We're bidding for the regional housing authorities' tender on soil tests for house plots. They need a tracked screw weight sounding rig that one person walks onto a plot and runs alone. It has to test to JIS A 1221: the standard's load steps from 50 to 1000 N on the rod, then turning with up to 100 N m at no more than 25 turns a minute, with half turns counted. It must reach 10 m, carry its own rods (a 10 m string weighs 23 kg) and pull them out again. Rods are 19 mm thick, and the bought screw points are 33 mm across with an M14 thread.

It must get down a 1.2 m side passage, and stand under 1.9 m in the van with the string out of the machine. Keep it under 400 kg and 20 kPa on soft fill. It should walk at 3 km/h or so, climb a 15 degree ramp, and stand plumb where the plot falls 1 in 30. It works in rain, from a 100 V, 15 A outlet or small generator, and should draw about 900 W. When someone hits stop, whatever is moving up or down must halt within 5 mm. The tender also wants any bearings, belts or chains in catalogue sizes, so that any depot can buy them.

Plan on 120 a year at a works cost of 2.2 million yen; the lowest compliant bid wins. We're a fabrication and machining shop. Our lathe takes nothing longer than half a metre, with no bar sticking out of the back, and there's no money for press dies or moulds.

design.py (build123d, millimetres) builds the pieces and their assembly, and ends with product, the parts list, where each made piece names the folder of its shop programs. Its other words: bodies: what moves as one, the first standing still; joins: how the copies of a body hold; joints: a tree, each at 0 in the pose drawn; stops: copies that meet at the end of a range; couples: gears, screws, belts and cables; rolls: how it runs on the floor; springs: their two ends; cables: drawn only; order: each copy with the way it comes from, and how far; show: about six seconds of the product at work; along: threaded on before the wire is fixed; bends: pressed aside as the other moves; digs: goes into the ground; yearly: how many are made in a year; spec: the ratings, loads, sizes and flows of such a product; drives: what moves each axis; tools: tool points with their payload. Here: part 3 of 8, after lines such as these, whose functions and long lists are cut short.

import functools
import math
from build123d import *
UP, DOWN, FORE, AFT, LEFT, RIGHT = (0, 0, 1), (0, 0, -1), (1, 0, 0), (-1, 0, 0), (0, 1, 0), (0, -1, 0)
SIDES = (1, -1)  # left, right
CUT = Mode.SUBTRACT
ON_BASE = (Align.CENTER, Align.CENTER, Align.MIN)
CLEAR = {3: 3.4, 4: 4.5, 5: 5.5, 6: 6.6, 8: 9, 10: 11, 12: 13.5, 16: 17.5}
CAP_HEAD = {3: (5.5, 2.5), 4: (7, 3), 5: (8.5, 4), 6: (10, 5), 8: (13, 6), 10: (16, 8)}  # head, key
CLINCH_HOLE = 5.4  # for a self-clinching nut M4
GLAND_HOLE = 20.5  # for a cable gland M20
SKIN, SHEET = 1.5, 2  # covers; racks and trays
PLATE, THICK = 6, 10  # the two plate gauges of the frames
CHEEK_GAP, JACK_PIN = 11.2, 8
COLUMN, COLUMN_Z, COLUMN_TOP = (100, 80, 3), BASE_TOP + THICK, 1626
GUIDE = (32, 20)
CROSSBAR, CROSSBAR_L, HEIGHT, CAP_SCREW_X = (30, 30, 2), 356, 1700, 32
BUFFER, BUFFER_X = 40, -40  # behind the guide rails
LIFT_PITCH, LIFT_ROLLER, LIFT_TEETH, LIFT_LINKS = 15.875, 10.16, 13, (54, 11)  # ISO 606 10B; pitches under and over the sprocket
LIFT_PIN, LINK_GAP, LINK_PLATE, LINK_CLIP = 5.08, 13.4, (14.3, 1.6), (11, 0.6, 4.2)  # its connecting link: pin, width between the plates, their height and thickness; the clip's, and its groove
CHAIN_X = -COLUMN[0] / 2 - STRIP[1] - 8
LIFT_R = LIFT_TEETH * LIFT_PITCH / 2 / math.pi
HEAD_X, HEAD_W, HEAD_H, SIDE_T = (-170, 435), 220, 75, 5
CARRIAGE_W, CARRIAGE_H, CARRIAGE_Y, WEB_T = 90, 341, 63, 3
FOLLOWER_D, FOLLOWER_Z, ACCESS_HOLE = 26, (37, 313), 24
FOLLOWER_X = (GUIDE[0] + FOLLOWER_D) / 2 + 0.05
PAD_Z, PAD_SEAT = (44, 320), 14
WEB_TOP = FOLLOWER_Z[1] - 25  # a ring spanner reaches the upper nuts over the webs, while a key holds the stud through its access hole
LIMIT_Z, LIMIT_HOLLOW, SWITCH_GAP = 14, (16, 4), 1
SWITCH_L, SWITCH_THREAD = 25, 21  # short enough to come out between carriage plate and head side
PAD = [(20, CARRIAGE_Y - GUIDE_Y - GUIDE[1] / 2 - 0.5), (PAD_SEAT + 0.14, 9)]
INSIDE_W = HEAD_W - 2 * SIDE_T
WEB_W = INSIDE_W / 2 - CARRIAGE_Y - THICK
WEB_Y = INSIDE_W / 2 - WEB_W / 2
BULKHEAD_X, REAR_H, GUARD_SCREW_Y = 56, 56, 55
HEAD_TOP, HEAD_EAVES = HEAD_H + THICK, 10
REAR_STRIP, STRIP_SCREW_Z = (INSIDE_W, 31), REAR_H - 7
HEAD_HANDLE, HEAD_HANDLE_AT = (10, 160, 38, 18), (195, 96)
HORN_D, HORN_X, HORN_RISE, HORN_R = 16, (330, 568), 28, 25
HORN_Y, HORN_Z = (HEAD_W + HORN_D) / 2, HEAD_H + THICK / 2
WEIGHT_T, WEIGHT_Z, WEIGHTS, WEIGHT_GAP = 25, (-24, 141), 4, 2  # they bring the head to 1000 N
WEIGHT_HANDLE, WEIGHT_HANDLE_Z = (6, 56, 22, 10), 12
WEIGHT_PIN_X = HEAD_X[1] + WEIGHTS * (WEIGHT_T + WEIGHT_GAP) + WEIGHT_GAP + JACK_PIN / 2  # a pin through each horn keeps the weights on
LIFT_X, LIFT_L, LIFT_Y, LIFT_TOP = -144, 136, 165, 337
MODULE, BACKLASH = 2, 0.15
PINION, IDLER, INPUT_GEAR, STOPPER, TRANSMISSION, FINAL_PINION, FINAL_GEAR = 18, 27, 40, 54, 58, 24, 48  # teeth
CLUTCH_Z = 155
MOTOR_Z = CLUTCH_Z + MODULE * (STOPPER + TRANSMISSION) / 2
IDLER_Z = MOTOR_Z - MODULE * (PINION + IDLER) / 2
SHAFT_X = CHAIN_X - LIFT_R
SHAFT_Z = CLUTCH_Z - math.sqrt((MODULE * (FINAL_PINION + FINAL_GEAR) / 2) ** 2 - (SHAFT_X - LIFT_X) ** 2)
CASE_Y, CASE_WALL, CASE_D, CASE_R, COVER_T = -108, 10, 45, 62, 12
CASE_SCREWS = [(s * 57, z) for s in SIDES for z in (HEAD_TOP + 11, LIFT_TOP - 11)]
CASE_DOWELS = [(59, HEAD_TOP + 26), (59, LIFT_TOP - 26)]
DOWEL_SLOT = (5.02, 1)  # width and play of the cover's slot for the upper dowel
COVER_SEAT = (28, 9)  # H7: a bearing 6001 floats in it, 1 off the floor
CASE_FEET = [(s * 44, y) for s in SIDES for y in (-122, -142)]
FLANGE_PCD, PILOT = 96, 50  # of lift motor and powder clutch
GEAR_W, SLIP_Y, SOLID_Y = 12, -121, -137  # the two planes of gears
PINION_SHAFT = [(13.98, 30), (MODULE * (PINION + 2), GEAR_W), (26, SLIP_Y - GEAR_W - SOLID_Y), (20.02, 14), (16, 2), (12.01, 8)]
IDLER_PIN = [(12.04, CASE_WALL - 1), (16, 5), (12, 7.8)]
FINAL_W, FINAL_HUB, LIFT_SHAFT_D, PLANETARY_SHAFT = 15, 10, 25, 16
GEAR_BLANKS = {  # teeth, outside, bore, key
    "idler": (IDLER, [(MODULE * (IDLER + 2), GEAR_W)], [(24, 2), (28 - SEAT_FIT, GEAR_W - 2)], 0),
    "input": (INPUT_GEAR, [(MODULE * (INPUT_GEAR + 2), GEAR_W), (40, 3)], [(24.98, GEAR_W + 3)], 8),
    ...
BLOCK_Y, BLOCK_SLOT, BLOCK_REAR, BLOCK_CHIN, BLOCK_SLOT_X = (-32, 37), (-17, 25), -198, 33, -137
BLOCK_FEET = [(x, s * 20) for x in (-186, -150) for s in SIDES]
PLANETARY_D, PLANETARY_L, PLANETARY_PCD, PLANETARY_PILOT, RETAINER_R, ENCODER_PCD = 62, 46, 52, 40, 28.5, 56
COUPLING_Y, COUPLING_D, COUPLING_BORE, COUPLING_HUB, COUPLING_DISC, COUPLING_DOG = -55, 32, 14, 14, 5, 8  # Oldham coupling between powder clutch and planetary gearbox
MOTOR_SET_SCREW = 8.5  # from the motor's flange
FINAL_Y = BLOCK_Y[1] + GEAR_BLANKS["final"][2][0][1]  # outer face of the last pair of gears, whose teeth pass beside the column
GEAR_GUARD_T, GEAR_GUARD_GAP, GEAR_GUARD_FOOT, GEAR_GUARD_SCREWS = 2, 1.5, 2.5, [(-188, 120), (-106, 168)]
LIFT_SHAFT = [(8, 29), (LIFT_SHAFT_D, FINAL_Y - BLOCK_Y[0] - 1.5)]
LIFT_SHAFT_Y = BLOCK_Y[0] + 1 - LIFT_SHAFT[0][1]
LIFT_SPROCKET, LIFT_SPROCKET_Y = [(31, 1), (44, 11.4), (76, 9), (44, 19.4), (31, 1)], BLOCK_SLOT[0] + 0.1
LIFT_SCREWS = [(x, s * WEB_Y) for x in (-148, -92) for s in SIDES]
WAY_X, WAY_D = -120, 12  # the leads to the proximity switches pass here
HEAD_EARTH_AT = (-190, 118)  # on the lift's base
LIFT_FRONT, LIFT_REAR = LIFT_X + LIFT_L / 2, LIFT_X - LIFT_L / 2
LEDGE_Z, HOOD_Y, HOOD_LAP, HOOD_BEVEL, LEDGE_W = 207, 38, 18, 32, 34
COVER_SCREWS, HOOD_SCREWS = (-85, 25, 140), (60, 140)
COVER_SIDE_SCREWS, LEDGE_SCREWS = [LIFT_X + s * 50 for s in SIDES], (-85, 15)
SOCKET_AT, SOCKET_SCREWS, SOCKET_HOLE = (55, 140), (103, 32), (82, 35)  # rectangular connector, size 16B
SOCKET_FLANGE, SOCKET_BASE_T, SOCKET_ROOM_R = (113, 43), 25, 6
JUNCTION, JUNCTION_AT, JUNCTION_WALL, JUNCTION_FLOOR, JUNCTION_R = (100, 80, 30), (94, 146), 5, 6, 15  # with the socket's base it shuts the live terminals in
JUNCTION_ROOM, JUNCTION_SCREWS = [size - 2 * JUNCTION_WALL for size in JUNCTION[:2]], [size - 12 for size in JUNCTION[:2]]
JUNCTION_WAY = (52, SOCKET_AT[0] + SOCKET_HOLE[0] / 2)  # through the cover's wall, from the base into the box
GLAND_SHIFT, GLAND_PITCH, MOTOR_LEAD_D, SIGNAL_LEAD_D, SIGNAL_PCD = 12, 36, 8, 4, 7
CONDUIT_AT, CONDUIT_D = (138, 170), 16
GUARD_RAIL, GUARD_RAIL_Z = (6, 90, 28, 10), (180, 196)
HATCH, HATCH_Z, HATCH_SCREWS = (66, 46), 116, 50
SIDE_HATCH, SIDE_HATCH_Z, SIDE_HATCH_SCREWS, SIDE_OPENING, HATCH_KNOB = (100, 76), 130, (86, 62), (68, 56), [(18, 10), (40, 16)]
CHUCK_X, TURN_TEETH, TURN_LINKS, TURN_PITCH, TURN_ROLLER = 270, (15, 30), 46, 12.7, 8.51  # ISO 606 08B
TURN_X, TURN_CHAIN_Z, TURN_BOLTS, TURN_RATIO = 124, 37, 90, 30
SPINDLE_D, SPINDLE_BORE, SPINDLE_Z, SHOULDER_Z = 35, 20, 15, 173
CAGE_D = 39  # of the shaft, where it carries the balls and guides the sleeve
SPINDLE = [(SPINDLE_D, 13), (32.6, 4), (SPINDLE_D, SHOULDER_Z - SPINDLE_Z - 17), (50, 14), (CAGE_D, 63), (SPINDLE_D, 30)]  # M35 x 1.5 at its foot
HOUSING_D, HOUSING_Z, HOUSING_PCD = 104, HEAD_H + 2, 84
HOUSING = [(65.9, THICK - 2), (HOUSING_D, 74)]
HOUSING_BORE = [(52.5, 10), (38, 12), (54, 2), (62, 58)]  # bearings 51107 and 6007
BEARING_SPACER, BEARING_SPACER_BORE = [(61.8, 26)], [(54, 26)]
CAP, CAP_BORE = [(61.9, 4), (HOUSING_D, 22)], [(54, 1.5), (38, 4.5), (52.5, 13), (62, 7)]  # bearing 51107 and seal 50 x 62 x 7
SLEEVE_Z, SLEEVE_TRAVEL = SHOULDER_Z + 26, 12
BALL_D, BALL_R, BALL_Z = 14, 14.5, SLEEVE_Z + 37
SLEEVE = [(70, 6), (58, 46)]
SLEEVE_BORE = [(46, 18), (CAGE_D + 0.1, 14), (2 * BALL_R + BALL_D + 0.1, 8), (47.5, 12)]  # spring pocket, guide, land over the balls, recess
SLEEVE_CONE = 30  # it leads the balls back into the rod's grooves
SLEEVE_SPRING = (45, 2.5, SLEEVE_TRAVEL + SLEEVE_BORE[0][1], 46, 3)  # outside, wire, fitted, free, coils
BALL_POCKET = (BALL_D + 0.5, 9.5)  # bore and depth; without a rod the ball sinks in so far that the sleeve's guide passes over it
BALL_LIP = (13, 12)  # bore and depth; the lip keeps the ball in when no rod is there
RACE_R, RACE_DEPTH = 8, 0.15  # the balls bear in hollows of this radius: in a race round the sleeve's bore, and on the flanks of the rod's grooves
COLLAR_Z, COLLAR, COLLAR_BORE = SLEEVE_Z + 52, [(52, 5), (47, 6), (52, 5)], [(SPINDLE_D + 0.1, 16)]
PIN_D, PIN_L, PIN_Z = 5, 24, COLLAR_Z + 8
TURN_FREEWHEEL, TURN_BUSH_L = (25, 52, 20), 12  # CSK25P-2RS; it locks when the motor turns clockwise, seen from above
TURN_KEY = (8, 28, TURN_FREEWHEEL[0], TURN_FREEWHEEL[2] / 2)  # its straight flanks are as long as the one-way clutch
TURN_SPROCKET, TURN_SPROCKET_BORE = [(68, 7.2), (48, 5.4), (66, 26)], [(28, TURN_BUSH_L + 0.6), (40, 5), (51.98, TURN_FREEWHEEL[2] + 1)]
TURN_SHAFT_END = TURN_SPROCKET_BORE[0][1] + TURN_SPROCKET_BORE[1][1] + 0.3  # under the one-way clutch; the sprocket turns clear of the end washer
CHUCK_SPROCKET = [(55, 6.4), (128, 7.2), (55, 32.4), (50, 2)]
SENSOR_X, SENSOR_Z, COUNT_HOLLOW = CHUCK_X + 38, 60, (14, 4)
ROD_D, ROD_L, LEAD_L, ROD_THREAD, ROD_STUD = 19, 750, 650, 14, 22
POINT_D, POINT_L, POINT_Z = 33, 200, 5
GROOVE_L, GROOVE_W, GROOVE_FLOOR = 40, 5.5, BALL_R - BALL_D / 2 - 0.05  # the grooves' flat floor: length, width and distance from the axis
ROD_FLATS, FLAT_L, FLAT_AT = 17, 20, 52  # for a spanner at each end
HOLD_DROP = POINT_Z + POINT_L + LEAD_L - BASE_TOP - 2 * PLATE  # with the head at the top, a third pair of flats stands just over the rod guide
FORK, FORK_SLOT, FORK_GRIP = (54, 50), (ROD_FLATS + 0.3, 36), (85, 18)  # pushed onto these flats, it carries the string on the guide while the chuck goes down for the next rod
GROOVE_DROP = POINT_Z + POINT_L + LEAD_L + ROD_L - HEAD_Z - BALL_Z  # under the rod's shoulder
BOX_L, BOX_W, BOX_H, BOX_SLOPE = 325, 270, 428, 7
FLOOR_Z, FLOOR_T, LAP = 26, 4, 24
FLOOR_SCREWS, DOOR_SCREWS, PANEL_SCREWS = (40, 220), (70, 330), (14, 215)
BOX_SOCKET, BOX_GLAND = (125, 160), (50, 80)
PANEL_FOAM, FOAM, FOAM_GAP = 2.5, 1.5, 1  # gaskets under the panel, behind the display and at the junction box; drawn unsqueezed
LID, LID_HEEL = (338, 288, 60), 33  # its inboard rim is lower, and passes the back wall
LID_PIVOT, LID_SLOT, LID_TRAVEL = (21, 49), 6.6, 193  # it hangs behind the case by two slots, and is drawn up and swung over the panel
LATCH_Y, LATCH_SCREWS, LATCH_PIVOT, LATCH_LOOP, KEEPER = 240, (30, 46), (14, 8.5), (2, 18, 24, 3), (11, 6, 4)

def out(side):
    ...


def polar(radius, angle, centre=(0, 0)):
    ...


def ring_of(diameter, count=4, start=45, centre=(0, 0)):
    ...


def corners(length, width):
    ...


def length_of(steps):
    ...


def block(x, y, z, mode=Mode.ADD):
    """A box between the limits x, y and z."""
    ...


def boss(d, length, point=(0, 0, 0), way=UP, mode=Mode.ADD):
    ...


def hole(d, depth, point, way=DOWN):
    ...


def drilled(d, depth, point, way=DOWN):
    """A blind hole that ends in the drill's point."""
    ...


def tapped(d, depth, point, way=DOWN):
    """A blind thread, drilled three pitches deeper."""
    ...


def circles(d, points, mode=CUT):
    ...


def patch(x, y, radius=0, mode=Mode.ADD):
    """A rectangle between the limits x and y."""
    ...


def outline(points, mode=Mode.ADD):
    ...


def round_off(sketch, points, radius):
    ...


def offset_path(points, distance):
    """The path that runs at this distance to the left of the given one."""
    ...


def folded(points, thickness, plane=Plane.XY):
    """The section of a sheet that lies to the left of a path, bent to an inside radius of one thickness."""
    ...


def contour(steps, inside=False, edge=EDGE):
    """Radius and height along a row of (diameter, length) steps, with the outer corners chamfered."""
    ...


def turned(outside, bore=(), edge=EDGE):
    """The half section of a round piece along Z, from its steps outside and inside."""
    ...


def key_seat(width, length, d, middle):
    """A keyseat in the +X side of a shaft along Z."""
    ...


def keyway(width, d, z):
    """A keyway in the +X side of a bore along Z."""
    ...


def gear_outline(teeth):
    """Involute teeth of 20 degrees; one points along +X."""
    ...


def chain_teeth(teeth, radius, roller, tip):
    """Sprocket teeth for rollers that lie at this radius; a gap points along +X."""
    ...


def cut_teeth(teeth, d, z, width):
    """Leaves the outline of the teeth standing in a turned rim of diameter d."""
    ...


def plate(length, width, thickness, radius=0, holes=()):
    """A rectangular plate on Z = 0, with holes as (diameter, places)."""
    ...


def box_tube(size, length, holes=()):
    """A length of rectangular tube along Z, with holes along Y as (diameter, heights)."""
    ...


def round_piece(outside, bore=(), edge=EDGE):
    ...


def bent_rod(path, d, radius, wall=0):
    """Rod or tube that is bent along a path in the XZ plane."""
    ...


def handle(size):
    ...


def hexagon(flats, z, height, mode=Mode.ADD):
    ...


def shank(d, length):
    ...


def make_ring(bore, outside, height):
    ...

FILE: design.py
def chain_links(pins, roller, inner_w, outer_w, height):
    """Roller chain along a row of pins in the XY plane, as a list of solids."""
    pitch, plate_t = math.dist(*pins[:2]), (outer_w - inner_w) / 4
    links = []
    for z in (inner_w / 2, inner_w / 2 + plate_t):
        with BuildPart() as link:
            for side in SIDES:
                with BuildSketch(Plane.XY.offset(side * z)):
                    SlotCenterToCenter(pitch, height - 0.4 * len(links))
                extrude(amount=side * plate_t)
            if not links:
                with Locations((-pitch / 2, 0), (pitch / 2, 0)):
                    Cylinder(roller / 2, inner_w + plate_t)
        links.append(link.part)
    places = [Location((Vector(a) + Vector(b)) / 2, (0, 0, math.degrees(math.atan2(b[1] - a[1], b[0] - a[0])))) for a, b in zip(pins, pins[1:])]
    return [solid.moved(place) for k, place in enumerate(places) for solid in links[k % 2].solids()]


def make_lift_chain():
    """It ends in inner links, one pitch short of each anchor."""
    pins = [(0, k * LIFT_PITCH) for k in range(1, sum(LIFT_LINKS))]
    with BuildPart() as part:
        add(chain_links(pins, LIFT_ROLLER, 9.65, 16.6, 14.7))
        for pin in (pins[0], pins[-1]):
            hole(LIFT_PIN + 0.05, 20, (*pin, 10))
    return part.part


LINK_PINS, LINK_FACE = [(s * LIFT_PITCH / 2, 0) for s in SIDES], LINK_GAP / 2 + LINK_PLATE[1]


def make_connecting_link():
    """One plate with both pins; Z = 0 is the middle of the chain."""
    _, clip, groove = LINK_CLIP
    with BuildPart() as part:
        with BuildSketch(Plane.XY.offset(-LINK_FACE)):
            SlotCenterToCenter(LIFT_PITCH, LINK_PLATE[0])
        extrude(amount=LINK_PLATE[1])
        with Locations(*[(*pin, -LINK_FACE - 0.5) for pin in LINK_PINS]):
            add(round_piece([(LIFT_PIN, 2 * LINK_FACE + 0.5), (groove, clip + 0.1), (LIFT_PIN, 1.3)], edge=0.3))
    return part.part


def make_link_plate():
    with BuildPart() as part:
        with BuildSketch():
            SlotCenterToCenter(LIFT_PITCH, LINK_PLATE[0])
            circles(LIFT_PIN, LINK_PINS)
        extrude(amount=LINK_PLATE[1])
    return part.part


def make_link_clip():
    width, thickness, groove = LINK_CLIP
    with BuildPart() as part:
        with BuildSketch():
            SlotCenterToCenter(LIFT_PITCH, width)
            circles(groove, LINK_PINS)
            patch((-LIFT_PITCH, LIFT_PITCH / 2), (-1, 1), mode=CUT)
        extrude(amount=thickness)
    return part.part


def make_buffer():
    with BuildPart() as part:
        boss(BUFFER, BUFFER)
        fillet(part.edges().sort_by(Axis.Z)[-1], 4)
        shank(8, THICK)
    return part.part


def make_mast_top_plate():
    with BuildPart() as part:
        with BuildSketch():
            RectangleRounded(*COLUMN[:2], 2 * COLUMN[2])
            RectangleRounded(GUIDE[0] + 16, COLUMN[1] + 2 * GUIDE[1], 2)
            circles(CLEAR[8], [(s * CAP_SCREW_X, 0) for s in SIDES])
        extrude(amount=PLATE)
    return part.part


def make_mast_top_leg():
    with BuildPart() as part:
        Box(*GUIDE, HEIGHT - CROSSBAR[1] - COLUMN_TOP - THICK - PLATE, align=ON_BASE)
    return part.part


def make_crossbar():
    with BuildPart() as part:
        add(box_tube(CROSSBAR, CROSSBAR_L))
        hole(4, CROSSBAR[2], (0, -CROSSBAR[1] / 2, CROSSBAR_L / 2), LEFT)  # vent
    return part.part


def make_crossbar_cap():
    return plate(*CROSSBAR[:2], SHEET, 2 * CROSSBAR[2])


# Head frame; the origin lies on the mast's axis, under the beams

FOLLOWERS = [(s * FOLLOWER_X, z) for z in FOLLOWER_Z for s in SIDES]


def make_head_side():
    with BuildPart() as part:
        with BuildSketch() as sketch:
            patch(HEAD_X, (0, HEAD_H))
            patch((-CARRIAGE_W / 2, CARRIAGE_W / 2), (0, CARRIAGE_H))
            round_off(sketch, [(s * CARRIAGE_W / 2, HEAD_H) for s in SIDES], 5)
            circles(ACCESS_HOLE, FOLLOWERS)
        extrude(amount=SIDE_T)
    return part.part


def make_carriage_plate():
    with BuildPart() as part:
        with BuildSketch() as sketch:
            patch((HEAD_X[0] + PLATE, BULKHEAD_X), (0, HEAD_H))
            patch((-CARRIAGE_W / 2, CARRIAGE_W / 2), (0, CARRIAGE_H))
            round_off(sketch, [(s * CARRIAGE_W / 2, HEAD_H) for s in SIDES], 5)
            circles(10, FOLLOWERS)
            circles(PAD_SEAT, [(0, z) for z in PAD_Z])
            circles(12, [(0, LIMIT_Z)])
        extrude(amount=THICK)
    return part.part


def make_carriage_web():
    return plate(WEB_W, WEB_TOP - HEAD_H, WEB_T)


def make_carriage_top():
    half = CARRIAGE_W / 2 + 5
    with BuildPart() as part:
        with BuildSketch():
            patch((-half, half + 16), (-HEAD_W / 2, HEAD_W / 2), 8)
            patch((CHAIN_X - 24, 0), (-62, 62), 14)
            patch((CHAIN_X - 13, COLUMN[0] / 2 + 4), (-COLUMN[1] / 2 - 6, COLUMN[1] / 2 + 6), 6, CUT)
            patch((-GUIDE[0] / 2 - 4, GUIDE[0] / 2 + 4), (-CARRIAGE_Y, CARRIAGE_Y), 3, CUT)
        extrude(amount=PLATE)
    return part.part

def make_cross_plate():
    with BuildPart() as part:
        with BuildSketch():
            patch((-INSIDE_W / 2, INSIDE_W / 2), (0, HEAD_H))
            circles(WAY_D, [(s * WEB_Y, SENSOR_Z) for s in SIDES])  # cable ways
        extrude(amount=THICK)
        for side in SIDES:
            tapped(4, 10, (side * GUARD_SCREW_Y, 0, THICK / 2), LEFT)
    return part.part


def make_rear_plate():
    with BuildPart() as part:
        with BuildSketch():
            patch((-INSIDE_W / 2, INSIDE_W / 2), (0, REAR_H))
            patch((-38, 38), (15, 41), 8, CUT)
            circles(4, [(s * WEB_Y, STRIP_SCREW_Z) for s in SIDES])
        extrude(amount=PLATE)
    return part.part


STRIP_Z = HEAD_H - 1 - REAR_STRIP[1] / 2


def make_rear_strip():
    return plate(*REAR_STRIP, SHEET, 3, [(CLEAR[4], [(s * WEB_Y, STRIP_SCREW_Z - STRIP_Z) for s in SIDES])])


def make_lift_seat():
    return plate(84, WEB_W, THICK, 0, [(CLEAR[8] + 1, [(x - WAY_X, 0) for x, y in LIFT_SCREWS if y > 0]), (WAY_D, [(0, 0)])])


def make_head_plate():
    with BuildPart() as part:
        with BuildSketch():
            patch((BULKHEAD_X, HEAD_X[1]), (-HEAD_W / 2, HEAD_W / 2))
            patch((BULKHEAD_X, HORN_X[0] - 4), (-HEAD_W / 2 - HEAD_EAVES, HEAD_W / 2 + HEAD_EAVES), HEAD_EAVES - 2)
            circles(66.2, [(CHUCK_X, 0)])
            circles(CLEAR[8], ring_of(HOUSING_PCD, centre=(CHUCK_X, 0)))
            with Locations((TURN_X, 0)):  # slots for the chain's tension
                SlotCenterToCenter(5, 50, mode=CUT)
                with Locations(*corners(TURN_BOLTS, TURN_BOLTS)):
                    SlotCenterToCenter(5, CLEAR[8], mode=CUT)
        extrude(amount=THICK)
    return part.part


def make_cable_bush():
    with BuildPart() as part:
        with BuildSketch(Plane.XZ):
            bore, neck, barb = (WAY_D - 3) / 2, WAY_D / 2 - 0.1, WAY_D / 2 + 0.4
            outline([(bore, 1.5), (neck + 1.6, 1.5), (neck + 1.6, 0), (neck, 0), (neck, -THICK - 0.1), (barb, -THICK - 0.1), (neck - 0.4, -THICK - 2.5), (bore, -THICK - 2.5)])
        revolve(axis=Axis.Z)
        with Locations((0, 0, -THICK - 2.5)):
            with PolarLocations(0, 2, angular_range=180):
                Box(2 * WAY_D, 2, THICK + 1, align=ON_BASE, mode=CUT)
    return part.part


def make_sensor_tab():
    with BuildPart() as part:
        with BuildSketch() as sketch:
            patch((-15, 15), (-13, HEAD_H - SENSOR_Z))
            fillet(sketch.vertices().group_by(Axis.Y)[0], 8)
            circles(12, [(0, 0)])
        extrude(amount=PLATE)
    return part.part


def make_chain_guard():
    with BuildPart() as part:
        with BuildSketch():
            patch((BULKHEAD_X - 1, HEAD_X[1] + 1), (-INSIDE_W / 2, INSIDE_W / 2), 4)
            circles(POINT_D + 5, [(CHUCK_X, 0)])
            circles(CLEAR[4], GUARD_PLACES)
        extrude(amount=SKIN)
    return part.part


GUARD_PLACES = [(x, s * GUARD_SCREW_Y) for x in (BULKHEAD_X + THICK / 2, HEAD_X[1] - THICK / 2) for s in SIDES]
HORN_PATH = [(0, 0), (HORN_X[1] - HORN_X[0], 0), polar(HORN_RISE, 45, (HORN_X[1] - HORN_X[0], 0))]


def make_head_handle():
    return handle(HEAD_HANDLE)


def make_weight_horn():
    with BuildPart() as part:
        add(bent_rod(HORN_PATH, HORN_D, HORN_R))
        hole(JACK_PIN + 0.2, 2 * HORN_D, (WEIGHT_PIN_X - HORN_X[0], HORN_D, 0), RIGHT)
    return part.part


def make_trim_weight():
    low, top = WEIGHT_Z
    seat, ear = HORN_Z + HORN_D / 2, HORN_Y + HORN_D / 2 + 4
    half = [(HEAD_W / 2 - 2, low), (HEAD_W / 2 - 2, seat), (ear, seat), (ear, seat + 30), (HEAD_W / 2 - 22, top)]
    with BuildPart() as part:
        with BuildSketch() as sketch:
            outline([*half, *[(-y, z) for y, z in half[::-1]]])
            round_off(sketch, [(s * y, z) for y, z in (half[0], *half[3:]) for s in SIDES], 10)
        extrude(amount=WEIGHT_T)
    return part.part


def make_weight_handle():
    return handle(WEIGHT_HANDLE)


def make_guide_pad():
    return round_piece(PAD)


def make_follower_stud():
    """Z = 0 is the face that bears on the plate."""
    # The stud is eccentric by 0.3 and is turned until its roller lies on the rail; it is drawn concentric
    with BuildPart() as part:
        boss(10, 23)
        boss(19, 1, way=DOWN)
        boss(14, 12, way=DOWN)
        boss(19, 1.2, (0, 0, -12), DOWN)
        for z in (-13.2, 18):
            hexagon(5, z, 5, CUT)
    return part.part


def make_follower_roller():
    return round_piece([(FOLLOWER_D, 12)], [(14.06, 10.8), (19.2, 1.2)], 0.3)


def make_proximity_switch():
    with BuildPart() as part:
        boss(12, SWITCH_THREAD)
        boss(10, SWITCH_L)
    return part.part


# Lift drive


def make_lift_base():
    with BuildPart() as part:
        with BuildSketch():
            patch((LIFT_REAR, LIFT_FRONT), (-LIFT_Y, LIFT_Y - SKIN), 4)
            patch((BLOCK_SLOT_X, LIFT_FRONT + 10), (BLOCK_Y[0] - 26, FINAL_Y), 5, CUT)
            patch((BLOCK_SLOT_X - 10, LIFT_FRONT + 10), (BLOCK_Y[1] - 4, FINAL_Y + 3), 5, CUT)
            circles(8, LIFT_SCREWS)
            circles(CLEAR[8], BLOCK_FEET)
            circles(CLEAR[6], [(LIFT_X + x, y) for x, y in CASE_FEET])
            circles(WAY_D + 4, [(WAY_X, s * WEB_Y) for s in SIDES])
            circles(4, [HEAD_EARTH_AT])
        extrude(amount=THICK)
        for y in COVER_SCREWS:
            tapped(4, 10, (LIFT_REAR, y, THICK / 2), FORE)
        for x in COVER_SIDE_SCREWS:
            tapped(4, 10, (x, LIFT_Y - SKIN, THICK / 2), RIGHT)
    return part.part


def make_gear_case():
    """The origin lies under its middle on the motor's face; Z points to the cover."""
    with BuildPart() as part:
        with BuildSketch():
            patch((-LIFT_L / 2, LIFT_L / 2), (HEAD_TOP, LIFT_TOP), 4)
        extrude(amount=CASE_D)
        with BuildSketch(Plane.XY.offset(CASE_WALL)):
            with Locations((0, (CLUTCH_Z + MOTOR_Z) / 2)):
                SlotCenterToCenter(MOTOR_Z - CLUTCH_Z, 2 * CASE_R, rotation=90)
        extrude(amount=CASE_D, mode=CUT)
        for z in (CLUTCH_Z, MOTOR_Z):
            hole(PILOT, CASE_WALL, (0, z, 0), UP)
            for place in ring_of(FLANGE_PCD, centre=(0, z)):
                hole(CLEAR[5], CASE_WALL, (*place, 0), UP)
        hole(12, CASE_WALL, (0, IDLER_Z, 0), UP)
        for place in CASE_SCREWS:
            tapped(5, 12, (*place, CASE_D))
        for place in CASE_DOWELS:
            drilled(5, 10, (*place, CASE_D))
        for x, y in CASE_FEET:
            tapped(6, 12, (x, HEAD_TOP, CASE_Y - y), LEFT)
    return part.part


COVER_RAIL_PLACES = [(s * GUARD_RAIL[1] / 2, GUARD_RAIL_Z[1]) for s in SIDES]


def make_gear_cover():
    with BuildPart() as part:
        with BuildSketch():
            patch((-LIFT_L / 2, LIFT_L / 2), (HEAD_TOP, LIFT_TOP), 4)
            circles(CLEAR[5], CASE_SCREWS)
            circles(DOWEL_SLOT[0], CASE_DOWELS[:1])
            with Locations(CASE_DOWELS[1]):
                SlotCenterToCenter(*DOWEL_SLOT[::-1], rotation=90, mode=CUT)
            circles(20, [(0, HATCH_Z)])  # grease hole
            circles(4, [(s * HATCH_SCREWS / 2, HATCH_Z) for s in SIDES])
            circles(CLEAR[3] + 0.2, COVER_RAIL_PLACES)
        extrude(amount=COVER_T)
        for place in COVER_RAIL_PLACES:
            hole(6.5, 3.5, (*place, 0), UP)
        for z in (CLUTCH_Z, MOTOR_Z):
            hole(*COVER_SEAT, (0, z, 0), UP)
    return part.part


def make_grease_hatch():
    return plate(*HATCH, SHEET, 3, [(CLEAR[4], [(s * HATCH_SCREWS / 2, 0) for s in SIDES])])


def make_guard_rail():
    return handle(GUARD_RAIL)


def make_cover_rail():
    with BuildPart() as part:
        add(handle((*GUARD_RAIL[:2], GUARD_RAIL[2] - 10, 8)))
        for side in SIDES:
            hole(3, 9, (side * GUARD_RAIL[1] / 2, 0, 0), UP)
    return part.part


def gear_rim(outside):
    """Diameter, start and width of a blank's largest step."""
    k = outside.index(max(outside))
    return outside[k][0], length_of(outside[:k]), outside[k][1]


def gear(name):
    teeth, outside, bore, key = GEAR_BLANKS[name]
    with BuildPart() as part:
        revolve(turned(outside, bore), Axis.Z)
        cut_teeth(gear_outline(teeth), *gear_rim(outside))
        if key:
            keyway(key, bore[0][0], (0, length_of(bore)))
    return part.part


def make_idler_gear():
    return gear("idler")


def make_input_gear():
    return gear("input")


def make_stopper_gear():
    return gear("stopper")


def make_transmission_gear():
    return gear("transmission")


def make_final_pinion():
    return gear("final pinion")


def make_final_gear():
    return gear("final")


PINION_KEY = (5, 20, 14, 14)  # width, length, shaft, middle
LIFT_KEYS = [(8, 36, LIFT_SHAFT_D, sum(BLOCK_SLOT) / 2 - LIFT_SHAFT_Y), (8, 28, LIFT_SHAFT_D, FINAL_Y - 16 - LIFT_SHAFT_Y)]
OLDHAM_KEYS = [(5, 12, COUPLING_BORE, middle) for middle in (CASE_Y - COUPLING_Y - COUPLING_HUB / 2, COUPLING_HUB / 2)]
SET_SCREW_Z = length_of(LIFT_SPROCKET[:4]) - LIFT_SPROCKET[3][1] / 2
FINAL_SEAT = FINAL_Y - BLOCK_SLOT[1] - length_of(GEAR_BLANKS["final pinion"][1])
FINAL_KEY = (5, 36, PLANETARY_SHAFT, FINAL_SEAT + 19)
SPINDLE_KEY = (8, 36, SPINDLE_D, 39)


def make_pinion_shaft():
    with BuildPart() as part:
        revolve(turned(PINION_SHAFT), Axis.Z)
        cut_teeth(gear_outline(PINION), PINION_SHAFT[1][0], PINION_SHAFT[0][1], GEAR_W)
        key_seat(*PINION_KEY)
    return part.part


def make_idler_pin():
    with BuildPart() as part:
        revolve(turned(IDLER_PIN), Axis.Z)
        tapped(5, 10, (0, 0, length_of(IDLER_PIN)))
    return part.part


def make_lift_motor():
    """Hollow-shaft geared motor with a spring brake; Z = 0 is its flange, the body lies along -Z."""
    with BuildPart() as part:
        boss(112, 55, way=DOWN)
        boss(100, 200, way=DOWN)
        with BuildSketch(Plane.XY.offset(-60)):
            with PolarLocations(51, 24):
                Rectangle(10, 3)  # cooling ribs
        extrude(amount=-115)
        boss(112, 78, (0, 0, -180), DOWN)  # cowl over brake and fan
        fillet(part.edges().sort_by(Axis.Z)[0], 14)
        with BuildSketch(Plane.YZ.offset(-45)):
            with Locations((0, -92)):
                RectangleRounded(80, 92, 14)
        extrude(amount=-42)  # terminal box
        fillet(part.faces().sort_by(Axis.X)[0].edges(), 7)
        boss(PILOT - 0.04, 4)
        hole(25.2, 36, (0, 0, 4))
        for place in ring_of(FLANGE_PCD):
            hole(5, 14, (*place, 0))
    return part.part


def make_lift_motor_shaft():
    with BuildPart() as part:
        boss(25, 43, (0, 0, -30))
        hole(14, 32, (0, 0, 13))
        keyway(5, 14, (-19, 13))
        hole(4, 6.5, (-12.5, 0, MOTOR_SET_SCREW), FORE)
    return part.part


def make_powder_clutch():
    with BuildPart() as part:
        revolve(turned([(108, 14), (100, 24), (108, 14)], edge=2).translate((0, 0, -52)), Axis.Z)
        boss(PILOT - 0.04, 4)
        hole(32.2, 30, (0, 0, 4))
        hole(15.2, 60, (0, 0, 4))
        for place in ring_of(FLANGE_PCD):
            hole(5, 13, (*place, 0))
    return part.part


def make_powder_clutch_hub():
    start = CASE_Y - SLIP_Y
    with BuildPart() as part:
        boss(32, 25 + start, (0, 0, -25))
        boss(25, GEAR_W + 3, (0, 0, start))
        key_seat(8, 14, 25, start + 7.5)
        hole(15.2, 70, (0, 0, -25), UP)
    return part.part


def make_powder_clutch_shaft():
    solid = CASE_Y - SOLID_Y
    with BuildPart() as part:
        boss(15, COUPLING_Y - SOLID_Y + GEAR_W + 4, (0, 0, CASE_Y - COUPLING_Y))
        boss(12, 8, (0, 0, solid + GEAR_W + 4))
        boss(COUPLING_BORE - 0.02, COUPLING_HUB - 0.5, (0, 0, CASE_Y - COUPLING_Y), DOWN)
        key_seat(5, 12, 15, solid + 7)
        key_seat(*OLDHAM_KEYS[0])
    return part.part


def make_coupling_hub():
    """Z = 0 is the face toward the disc."""
    with BuildPart() as part:
        with BuildSketch():
            Circle(COUPLING_D / 2)
            Rectangle(COUPLING_D + 2, COUPLING_DOG, mode=Mode.INTERSECT)
            Rectangle(COUPLING_BORE + 7, COUPLING_D, mode=CUT)
        extrude(amount=0.5 - COUPLING_DISC)
        boss(COUPLING_D, COUPLING_HUB)
        hole(COUPLING_BORE, COUPLING_HUB, (0, 0, 0), UP)
        keyway(5, COUPLING_BORE, (0, COUPLING_HUB))
        hole(4, COUPLING_D / 2, (0, 0, COUPLING_HUB / 2), AFT)
    return part.part


def make_coupling_disc():
    with BuildPart() as part:
        with BuildSketch():
            Circle(COUPLING_D / 2)
            with PolarLocations(COUPLING_D / 2, 4):
                Rectangle(COUPLING_D - COUPLING_BORE - 5, COUPLING_DOG + 0.25, mode=CUT)
        extrude(amount=COUPLING_DISC)
    return part.part


def make_planetary_case():
    """Z = 0 is the output flange."""
    with BuildPart() as part:
        revolve(turned([(PLANETARY_D, PLANETARY_L)], edge=2).translate((0, 0, -PLANETARY_L)), Axis.Z)
        boss(PLANETARY_PILOT - 0.04, 3)
        hole(20.2, PLANETARY_L + 3, (0, 0, 3))
        for place in ring_of(PLANETARY_PCD):
            hole(5, 12, (*place, 0))
    return part.part


def make_planetary_input():
    """It lies as its coupling hub does."""
    with BuildPart() as part:
        boss(COUPLING_BORE - 0.02, COUPLING_HUB, (0, 0, 0.5))
        boss(20, PLANETARY_L / 2 + 0.5, (0, 0, COUPLING_HUB))
        key_seat(*OLDHAM_KEYS[1])
    return part.part


def make_planetary_output():
    end = FINAL_Y - BLOCK_SLOT[1] - 0.5
    with BuildPart() as part:
        boss(20, PLANETARY_L / 2 + FINAL_SEAT, (0, 0, -PLANETARY_L / 2))
        boss(PLANETARY_SHAFT, end)
        key_seat(*FINAL_KEY)
        hole(5, 11, (0, 0, end))
    return part.part


BLOCK_BROW = [(SHAFT_X + BLOCK_CHIN, SHAFT_Z + 30), (LIFT_X + 30, CLUTCH_Z + 42)]


def make_sprocket_block():
    """Its outline lies in the head's X and Z; its own Z runs from the gears' face to the encoder's."""
    width, shaft, sun = BLOCK_Y[1] - BLOCK_Y[0], (SHAFT_X, SHAFT_Z), (LIFT_X, CLUTCH_Z)
    far, near = [BLOCK_Y[1] - y for y in BLOCK_SLOT]
    (front, _), (_, top), chin = *BLOCK_BROW, SHAFT_Z - BLOCK_CHIN
    with BuildPart() as part:
        with BuildSketch() as sketch:
            step = BLOCK_SLOT_X + 6
            outline([(BLOCK_REAR, HEAD_TOP), (step, HEAD_TOP), (step + HEAD_TOP - chin, chin), (front, chin), *BLOCK_BROW, (BLOCK_REAR, top)])
            round_off(sketch, [(front, chin), *BLOCK_BROW, (BLOCK_REAR, top), (step + HEAD_TOP - chin, chin)], 14)
            round_off(sketch, [(step, HEAD_TOP)], 11)
        extrude(amount=width)
        block((BLOCK_SLOT_X, front), (chin, top), (near, far), CUT)
        hole(47, far + 12, (*shaft, 0), UP)  # two bearings 6005, between a shoulder and the retaining washers
        hole(36, width, (*shaft, 0), UP)
        hole(PLANETARY_PILOT, near, (*sun, 0), UP)
        hole(PLANETARY_D + 2, width - near, (*sun, width))
        for place in ring_of(PLANETARY_PCD, centre=sun):
            hole(CLEAR[5], near, (*place, 0), UP)
        for place in ring_of(2 * RETAINER_R, 2, centre=shaft):
            hole(5, near, (*place, 0), UP)
        for place in ring_of(ENCODER_PCD, 2, centre=shaft):
            tapped(3, 7, (*place, width))
        for x, y in BLOCK_FEET:
            tapped(8, 18, (x, HEAD_TOP, BLOCK_Y[1] - y), LEFT)
        tapped(4, 9, (*GEAR_GUARD_SCREWS[0], 0), UP)
        hole(4, near, (*GEAR_GUARD_SCREWS[1], 0), UP)
    return part.part


def make_gear_guard():
    """Cup over the last pair of gears, with a roof and a trough round the sprocket; it lies as the sprocket block does."""
    wall, depth, beyond = GEAR_GUARD_T, FINAL_Y - FINAL_HUB - BLOCK_Y[1] + GEAR_GUARD_GAP, BLOCK_Y[1] - BLOCK_SLOT[0] + 2
    shaft, sun, chain = (SHAFT_X, SHAFT_Z), (LIFT_X, CLUTCH_Z), CHAIN_X - 11
    rooms = [(d + 2 * GEAR_GUARD_GAP, [centre]) for d, centre in ((MODULE * (FINAL_GEAR + 2), shaft), (PLANETARY_PCD + CAP_HEAD[5][0], sun))]
    (x0, z0), (x1, z1) = BLOCK_BROW
    roof = offset_path([(BLOCK_SLOT_X - 4, z1), (x1, z1), (chain, z0 + (z1 - z0) * (chain - x0) / (x1 - x0))], 0.5)
    eaves = offset_path(roof, wall)
    with BuildPart() as part:
        with BuildSketch():
            for d, centre in rooms:
                circles(d + 2 * wall, centre, Mode.ADD)
        extrude(amount=-depth - wall)
        with BuildSketch():
            outline([*eaves, shaft, sun])
            SlotArc(Edge.make_line(sun, GEAR_GUARD_SCREWS[0]), 16)
            circles(CLEAR[4], GEAR_GUARD_SCREWS)
        extrude(amount=-GEAR_GUARD_FOOT)
        with BuildSketch():
            circles(rooms[0][0] + 2 * GEAR_GUARD_FOOT, [shaft], Mode.ADD)
            patch((BLOCK_SLOT_X + 2, chain), (0, HEAD_H + 3), mode=Mode.INTERSECT)
            outline([*roof, *eaves[::-1]])
        extrude(amount=beyond)
        with BuildSketch(Plane.XY.offset(-depth)):
            for room in rooms:
                circles(*room, Mode.ADD)
        extrude(amount=depth + beyond, mode=CUT)
        for name, centre in (("final", shaft), ("final pinion", sun)):
            hole(GEAR_BLANKS[name][1][0][0] + 2 * GEAR_GUARD_GAP, wall, (*centre, -depth))
        block((-COLUMN[0] / 2 - 3, 0), (0, LIFT_TOP), (BLOCK_Y[1] - COLUMN[1] / 2 - 3, 0), CUT)  # room for the column
    return part.part


def make_lift_shaft():
    with BuildPart() as part:
        revolve(turned(LIFT_SHAFT), Axis.Z)
        for key in LIFT_KEYS:
            key_seat(*key)
        tapped(6, 14, (0, 0, length_of(LIFT_SHAFT)))
    return part.part


def lift_teeth():
    return chain_teeth(LIFT_TEETH, LIFT_R, LIFT_ROLLER, LIFT_R + 5.5)


def make_lift_sprocket():
    length = length_of(LIFT_SPROCKET)
    with BuildPart() as part:
        revolve(turned(LIFT_SPROCKET, [(LIFT_SHAFT_D, length)]), Axis.Z)
        cut_teeth(lift_teeth(), LIFT_SPROCKET[2][0], length_of(LIFT_SPROCKET[:2]), LIFT_SPROCKET[2][1])
        keyway(LIFT_KEYS[0][0], LIFT_SHAFT_D, (0, length))
        hole(6, 12, (LIFT_SPROCKET[1][0] / 2, 0, SET_SCREW_Z), AFT)
    return part.part


def make_encoder():
    with BuildPart() as part:
        boss(38, 20)
        with BuildSketch():
            SlotCenterToCenter(ENCODER_PCD, 9)
            circles(CLEAR[3], ring_of(ENCODER_PCD, 2, 0))
        extrude(amount=1)
        hole(22, 3, (0, 0, 0), UP)
        hole(14.2, 20, (0, 0, 0), UP)
    return part.part


def make_encoder_hub():
    with BuildPart() as part:
        add(make_ring(8, 14, 24))
        hole(3, 4, (7, 0, 20.5), AFT)
    return part.part


SOCKET_BASE_SCREWS = [(s * SOCKET_SCREWS[0] / 2, 0) for s in SIDES]
SOCKET_BASE_PLACES = [(SOCKET_AT[0] + y, SOCKET_AT[1] + z) for y, z in SOCKET_BASE_SCREWS]
JUNCTION_PLACES = [(JUNCTION_AT[0] + y, JUNCTION_AT[1] + z) for y, z in corners(*JUNCTION_SCREWS)]
JUNCTION_GLANDS = [(GLAND_SHIFT + y, z) for z, y in corners(GLAND_PITCH, GLAND_PITCH)]


def make_lift_cover():
    rear, side, front = LIFT_REAR - SKIN, LIFT_Y, LIFT_FRONT + SKIN
    with BuildPart() as part:
        extrude(folded([(front, HEAD_W / 2), (front, side), (rear, side), (rear, CASE_Y)], SKIN, Plane.XY.offset(HEAD_H)), amount=LEDGE_Z - HEAD_H)
        with BuildSketch(Plane.YZ.offset(rear)):
            patch(JUNCTION_WAY, [SOCKET_AT[1] + s * SOCKET_HOLE[1] / 2 for s in SIDES], SOCKET_ROOM_R)
            circles(CLINCH_HOLE, [(y, LEDGE_Z - HOOD_LAP / 2) for y in HOOD_SCREWS], Mode.ADD)
            circles(CLEAR[4], [(y, LEDGE_Z - HOOD_LAP / 2) for y in LEDGE_SCREWS] + [(y, HEAD_H + THICK / 2) for y in COVER_SCREWS] + SOCKET_BASE_PLACES + JUNCTION_PLACES, Mode.ADD)
        extrude(amount=SKIN, mode=CUT)
        hole(GLAND_HOLE, SKIN, (front, *CONDUIT_AT), AFT)
        with BuildSketch(Plane.XZ.offset(-side)):
            with Locations((LIFT_X, SIDE_HATCH_Z)):
                RectangleRounded(*SIDE_OPENING, 6)
                circles(CLINCH_HOLE, corners(*SIDE_HATCH_SCREWS), Mode.ADD)
            circles(CLEAR[4], [(x, HEAD_H + THICK / 2) for x in COVER_SIDE_SCREWS], Mode.ADD)
        extrude(amount=SKIN, mode=CUT)
    return part.part


def make_side_hatch():
    return plate(*SIDE_HATCH, SKIN, 5, [(CLEAR[4], corners(*SIDE_HATCH_SCREWS)), (CLEAR[6], [(0, 0)])])


def make_hatch_knob():
    with BuildPart() as part:
        revolve(turned(HATCH_KNOB, edge=3), Axis.Z)
        hole(6, 12, (0, 0, 0), UP)
    return part.part


def make_lift_ledge():
    with BuildPart() as part:
        extrude(folded([(LIFT_REAR + LEDGE_W, LEDGE_Z), (LIFT_REAR, LEDGE_Z), (LIFT_REAR, LEDGE_Z - HOOD_LAP)], SKIN, Plane.XZ.offset(-CASE_Y)), amount=HOOD_Y - CASE_Y, dir=LEFT)
        for y in LEDGE_SCREWS:
            hole(CLINCH_HOLE, SKIN, (LIFT_REAR, y, LEDGE_Z - HOOD_LAP / 2), FORE)
    return part.part


def make_socket_base():
    """Z = 0 faces the cover; the socket lies on the other face with its own gasket."""
    with BuildPart() as part:
        with BuildSketch():
            RectangleRounded(*SOCKET_FLANGE, 4)
            RectangleRounded(*SOCKET_HOLE, SOCKET_ROOM_R, mode=CUT)
        extrude(amount=SOCKET_BASE_T)
        for place in corners(*SOCKET_SCREWS):
            tapped(4, 12, (*place, SOCKET_BASE_T))
        for place in SOCKET_BASE_SCREWS:
            tapped(4, 12, (*place, 0), UP)
    return part.part


def make_socket_gasket():
    return gasket(SOCKET_FLANGE, SOCKET_HOLE, FOAM, SOCKET_BASE_SCREWS, (4, SOCKET_ROOM_R))


def make_junction_box():
    """Z = 0 is its rim; the glands are screwed into its floor."""
    with BuildPart() as part:
        with BuildSketch():
            RectangleRounded(*JUNCTION[:2], JUNCTION_WALL)
            circles(20, JUNCTION_GLANDS)
        extrude(amount=JUNCTION[2])
        with BuildSketch():
            RectangleRounded(*JUNCTION_ROOM, JUNCTION_R)
        extrude(amount=JUNCTION[2] - JUNCTION_FLOOR, mode=CUT)
        for place in corners(*JUNCTION_SCREWS):
            tapped(4, 12, (*place, 0), UP)
    return part.part


def make_junction_gasket():
    return gasket(JUNCTION[:2], JUNCTION_ROOM, FOAM, corners(*JUNCTION_SCREWS), (JUNCTION_WALL, JUNCTION_R))


HOOD = [(LIFT_FRONT + 2 * SKIN, LEDGE_Z - HOOD_LAP), (LIFT_FRONT + 2 * SKIN, LIFT_TOP), (LIFT_REAR - 2 * SKIN + HOOD_BEVEL, LIFT_TOP), (LIFT_REAR - 2 * SKIN, LIFT_TOP - HOOD_BEVEL), (LIFT_REAR - 2 * SKIN, LEDGE_Z - HOOD_LAP)]


def make_fan_hood():
    with BuildPart() as part:
        extrude(folded(HOOD, SKIN, Plane.XZ.offset(-HOOD_Y)), amount=LIFT_Y - HOOD_Y, dir=LEFT)
        for y in HOOD_SCREWS:
            hole(CLEAR[4], SKIN, (HOOD[-1][0], y, LEDGE_Z - HOOD_LAP / 2), FORE)
    return part.part


def make_hood_end():
    with BuildPart() as part:
        with BuildSketch() as sketch:
            outline(HOOD)
            round_off(sketch, HOOD[1:4], 2 * SKIN)
            with Locations((LIFT_X, MOTOR_Z - 18)):
                with GridLocations(46, 12, 2, 4):
                    SlotOverall(38, 5, mode=CUT)
        extrude(amount=SKIN)
    return part.part


def make_socket():
    with BuildPart() as part:
        with BuildSketch():
            RectangleRounded(*SOCKET_FLANGE, 4)
            circles(CLEAR[4], corners(*SOCKET_SCREWS))
        extrude(amount=5)
        with BuildSketch():
            RectangleRounded(93, 43, 4)
        extrude(amount=28)
        block((-38, 38), (-16, 16), (-12, 0))  # contact insert
        block((-38, 38), (-16, 16), (16, 28), CUT)
        block((-30, 30), (21, 33), (19, 27))  # its dust cover stands open on this hinge, drawn in one with it
        with BuildSketch(Plane.XZ.offset(-28)):
            patch((-46, 46), (25, 68), 4)
        extrude(amount=-10)
    return part.part


def make_plug():
    with BuildPart() as part:
        with BuildSketch(Plane.XY.offset(28)):
            RectangleRounded(93, 43, 4)
        extrude(amount=52)
        fillet(part.edges().group_by(Axis.Z)[-1], 3.5)
        block((-38, 38), (-16, 16), (17, 28))
        for side in SIDES:
            block((-42, 42), (side * 21.5, side * 26), (30, 42))  # locking levers
        hexagon(34, 80, 10)
        boss(30, 38, (0, 0, 80))
        hole(20.5, 30, (0, 0, 118))
    return part.part


# Chuck and its drive

TURN_RADII = [TURN_PITCH / 2 / math.sin(math.pi / teeth) for teeth in TURN_TEETH]


def make_turn_motor():
    """Geared motor; Z = 0 is its flange."""
    with BuildPart() as part:
        with BuildSketch():
            RectangleRounded(116, 116, 16)
        extrude(amount=30)
        boss(126, 38, (0, 0, 30))
        boss(114, 180)
        with BuildSketch(Plane.XY.offset(74)):
            with PolarLocations(58, 28):
                Rectangle(10, 3)  # cooling ribs
        extrude(amount=102)
        boss(128, 53, (0, 0, 180))  # fan cowl
        fillet(part.edges().sort_by(Axis.Z)[-1], 16)
        with BuildSketch(Plane.XZ.offset(-50)):
            with Locations((0, 140)):
                RectangleRounded(78, 90, 12)
        extrude(amount=-48)  # terminal box
        fillet(part.faces().sort_by(Axis.Y)[-1].edges(), 7)
        hole(30.2, 25, (0, 0, 0), UP)
        for place in corners(TURN_BOLTS, TURN_BOLTS):
            hole(8, 18, (*place, 0), UP)
    return part.part


def make_turn_motor_shaft():
    """Z = 0 is the lower face of the one-way clutch."""
    with BuildPart() as part:
        boss(TURN_FREEWHEEL[0], TURN_FREEWHEEL[2] + TURN_SHAFT_END, (0, 0, -TURN_SHAFT_END))
        boss(30, 38, (0, 0, TURN_FREEWHEEL[2]))
        key_seat(*TURN_KEY)
        hole(8, 16, (0, 0, -TURN_SHAFT_END), UP)
    return part.part


def make_freewheel_inner_ring(size, key=0):
    bore, outside, width = size
    with BuildPart() as part:
        revolve(turned([((bore + outside) / 2, width)], [(bore, width)]), Axis.Z)
        if key:
            keyway(key, bore, (0, width))
    return part.part


def make_freewheel_outer_ring(size):
    bore, outside, width = size
    return round_piece([(outside, width)], [((bore + outside) / 2 + 0.1, width)])


def turn_teeth(k):
    return chain_teeth(TURN_TEETH[k], TURN_RADII[k], TURN_ROLLER, TURN_RADII[k] + 3.8)

def make_turn_sprocket():
    with BuildPart() as part:
        revolve(turned(TURN_SPROCKET, TURN_SPROCKET_BORE), Axis.Z)
        cut_teeth(turn_teeth(0), TURN_SPROCKET[0][0], 0, TURN_SPROCKET[0][1])
    return part.part


def make_chuck_sprocket():
    length = length_of(CHUCK_SPROCKET)
    with BuildPart() as part:
        revolve(turned(CHUCK_SPROCKET, [(SPINDLE_D, length)]), Axis.Z)
        cut_teeth(turn_teeth(1), CHUCK_SPROCKET[1][0], CHUCK_SPROCKET[0][1], CHUCK_SPROCKET[1][1])
        keyway(SPINDLE_KEY[0], SPINDLE_D, (0, length))
        for side in SIDES:
            drilled(*COUNT_HOLLOW, (0, side * CHUCK_SPROCKET[2][0] / 2, SENSOR_Z - SPINDLE_Z - 12), out(-side))  # two counts a turn
    return part.part


def turn_chain_pins():
    """The pins round both sprockets, from the top of the motor's; and the angle of a seated pin on each sprocket."""
    (r1, r2), span = TURN_RADII, CHUCK_X - TURN_X
    lean = math.degrees(math.asin((r2 - r1) / span))
    run, wrap = span * math.cos(math.radians(lean)) / TURN_PITCH, TURN_TEETH[1] * (0.5 + lean / 180)
    run += (TURN_LINKS - 2 * run - wrap - TURN_TEETH[0] * (0.5 - lean / 180)) / 2
    ends = [Vector(polar(r, s * (90 + lean), (x, 0))) for s in SIDES for r, x in ((r1, 0), (r2, span))]
    pins, seats = [], [0, 0]
    for s in range(TURN_LINKS):
        if s < run:
            pins.append(ends[0] + (ends[1] - ends[0]) * (s / run))
        elif s < run + wrap:
            seats[1] = 90 + lean - (s - run) * 360 / TURN_TEETH[1]
            pins.append(Vector(polar(r2, seats[1], (span, 0))))
        elif s < 2 * run + wrap:
            pins.append(ends[3] + (ends[2] - ends[3]) * ((s - run - wrap) / run))
        else:
            seats[0] = -90 - lean - (s - 2 * run - wrap) * 360 / TURN_TEETH[0]
            pins.append(Vector(polar(r1, seats[0])))
    return [(pin.X, pin.Y) for pin in pins], seats


def make_turn_chain():
    pins, _ = turn_chain_pins()
    with BuildPart() as part:
        add(chain_links([*pins, pins[0]], TURN_ROLLER, 7.75, 14.5, 11.8))
    return part.part


def make_chuck_shaft():
    with BuildPart() as part:
        revolve(turned(SPINDLE, [(SPINDLE_BORE, length_of(SPINDLE))]), Axis.Z)
        with Locations((0, 0, PIN_Z - SPINDLE_Z)):
            Torus(SPINDLE_D / 2, PIN_D / 2, mode=CUT)  # the collar's pins lie in a groove instead of two half holes
        key_seat(*SPINDLE_KEY)
        for x, y in ring_of(2, 3, 0):
            mouth, inward = (x * CAGE_D / 2, y * CAGE_D / 2, BALL_Z - SPINDLE_Z), (-x, -y, 0)
            drilled(*BALL_POCKET, mouth, inward)
            hole(*BALL_LIP, mouth, inward)
    return part.part


def make_chuck_housing():
    with BuildPart() as part:
        revolve(turned(HOUSING, HOUSING_BORE), Axis.Z)
        for place in ring_of(HOUSING_PCD):
            tapped(8, 14, (*place, HOUSING[0][1]), UP)
            tapped(6, 12, (*place, length_of(HOUSING)))
    return part.part


def make_chuck_cap():
    with BuildPart() as part:
        revolve(turned(CAP, CAP_BORE), Axis.Z)
        for place in ring_of(HOUSING_PCD):
            hole(CLEAR[6], CAP[1][1], (*place, length_of(CAP)))
            hole(11, 6, (*place, length_of(CAP)))
    return part.part


def make_bearing_spacer():
    return round_piece(BEARING_SPACER, BEARING_SPACER_BORE)


RACE_Z, RACE_HALF = BALL_Z - SLEEVE_Z, math.sqrt(RACE_R ** 2 - (RACE_R - RACE_DEPTH) ** 2)


def sleeve_contour(bore):
    """The sleeve's inside, with a cone from the land over the balls to the recess that frees them."""
    (land, _), (recess, _), top = *bore[2:], length_of(bore[:3])
    points = contour(bore, True)
    return [*points[:8], (land / 2, top), (recess / 2, top + (recess - land) / 2 / math.tan(math.radians(SLEEVE_CONE))), *points[-2:]]


def make_chuck_sleeve():
    with BuildPart() as part:
        with BuildSketch(Plane.XZ):
            outline([*contour(SLEEVE), *sleeve_contour(SLEEVE_BORE)[::-1]])
            circles(2 * RACE_R, [(SLEEVE_BORE[2][0] / 2 + RACE_DEPTH - RACE_R, RACE_Z)])
        revolve(axis=Axis.Z)
    return part.part


def make_chuck_collar():
    with BuildPart() as part:
        revolve(turned(COLLAR, COLLAR_BORE), Axis.Z)
        for side in SIDES:
            hole(PIN_D + 0.1, COLLAR[0][0], (side * SPINDLE_D / 2, COLLAR[0][0] / 2, PIN_Z - COLLAR_Z), RIGHT)
    return part.part


def make_sleeve_spring():
    outside, wire, fitted, _, _ = SLEEVE_SPRING
    return make_ring(outside - 2 * wire, outside, fitted)


def make_collar_ring():
    with BuildPart() as part:
        Torus(COLLAR[1][0] / 2 + 1.5, 2)
    return part.part


def make_ball():
    with BuildPart() as part:
        Sphere(BALL_D / 2)
    return part.part


def make_thrust_seat():
    return make_ring(37, 52, 4.2)


def make_thrust_runner():
    with BuildPart() as part:
        add(make_ring(SPINDLE_D - 0.012, 51.8, 4.2).translate((0, 0, 7.8)))
        add(make_ring(37, 50, 2).translate((0, 0, 5)))  # cage
        with BuildSketch(Plane.XY.offset(4.2)):
            with PolarLocations(21.75, 18):
                Circle(2.8)
        extrude(amount=3.6)
    return part.part


def make_chuck_nut():
    with BuildPart() as part:
        revolve(turned([(46, 2), (52, 6)], [(SPINDLE_D, 8)]), Axis.Z)
        with PolarLocations(26, 4):
            Box(4, 5, 20, mode=CUT)
    return part.part


def rod_flats(length):
    return FLAT_AT, length - HOLD_DROP, length - FLAT_AT


def rod_groove():
    """The room of one groove, whose flanks and ends rise in arcs; the origin is the middle of its floor."""
    with BuildPart() as part:
        Box(ROD_D, GROOVE_W + 2 * RACE_R, GROOVE_L + 2 * RACE_R, align=(Align.MIN, Align.CENTER, Align.CENTER))
        fillet(part.edges(), RACE_R)
    return part.part


def rod(length):
    groove = rod_groove()
    with BuildPart() as part:
        boss(ROD_D, length)
        tapped(ROD_THREAD, ROD_STUD, (0, 0, length))  # the male end is a stud locked in here, as the rod is too long for the lathe
        tapped(ROD_THREAD, ROD_STUD + 3, (0, 0, 0), UP)
        with Locations((0, 0, length - GROOVE_DROP - GROOVE_L / 2)), PolarLocations(GROOVE_FLOOR, 3):
            add(groove, mode=CUT)
        for z in rod_flats(length):
            for side in SIDES:
                block((side * ROD_FLATS / 2, side * ROD_D), (-ROD_D, ROD_D), (z - FLAT_L / 2, z + FLAT_L / 2), CUT)
    return part.part


def make_rod():
    return rod(ROD_L)


def make_lead_rod():
    return rod(LEAD_L)


def make_rod_fork():
    """The origin is the middle of its mouth, and the grip lies along X."""
    (length, width), (slot, depth), (grip, grip_w) = FORK, FORK_SLOT, FORK_GRIP
    with BuildPart() as part:
        with BuildSketch() as sketch:
            patch((0, length), (-width / 2, width / 2), 8)
            patch((depth, length + grip), (-grip_w / 2, grip_w / 2), 8)
            patch((-depth, depth), (-slot / 2, slot / 2), 6, CUT)
            round_off(sketch, [(x, s * y / 2) for x, y in ((0, slot), (length, grip_w)) for s in SIDES], 5)
        extrude(amount=PLATE)
    return part.part


def make_rod_stud():
    with BuildPart() as part:
        boss(ROD_THREAD, 2 * ROD_STUD, way=DOWN)
    return part.part


def make_screw_point():
    with BuildPart() as part:
        for k in range(17):  # a square pyramid, twisted once to the right
            share = k / 16
            across = 2 + (POINT_D - 2) * math.sin(min(share / 0.8, 1) * math.pi / 2) - max(share - 0.8, 0) * 30
            with BuildSketch(Plane.XY.offset(share * (POINT_L - 30))):
                RegularPolygon(across / 2, 4, rotation=360 * share)
        loft()
        boss(ROD_D, 32, (0, 0, POINT_L - 32))
        boss(ROD_THREAD, ROD_STUD, (0, 0, POINT_L))
    return part.part


# Controller; the origin is the middle of its inboard lower edge

PANEL = Pos(0, 2 * SKIN, BOX_H) * Rot(-BOX_SLOPE, 0, 0) * Pos(0, -2 * SKIN, SKIN)
PANEL_SCREW_Z = -LAP / 2 - 2
LATCH_Z = PANEL_SCREW_Z + LID_PIVOT[1] - LID[2]  # the shut lid stands on the latches
PANEL_PLACES = [tuple((PANEL * Pos(0, y, PANEL_SCREW_Z)).position)[1:] for y in PANEL_SCREWS]
LATCH_PLACES = [tuple((PANEL * Pos(0, LATCH_Y, LATCH_Z - drop)).position)[1:] for drop in LATCH_SCREWS]
DOOR_PLACES = [(BOX_W - LAP / 2 - 2, z) for z in DOOR_SCREWS]
FLOOR_PLACES = [(y, 10) for y in FLOOR_SCREWS]
BOX_SOCKET_PLACES = [(BOX_SOCKET[0] + y, BOX_SOCKET[1] + z) for y, z in corners(*SOCKET_SCREWS)]
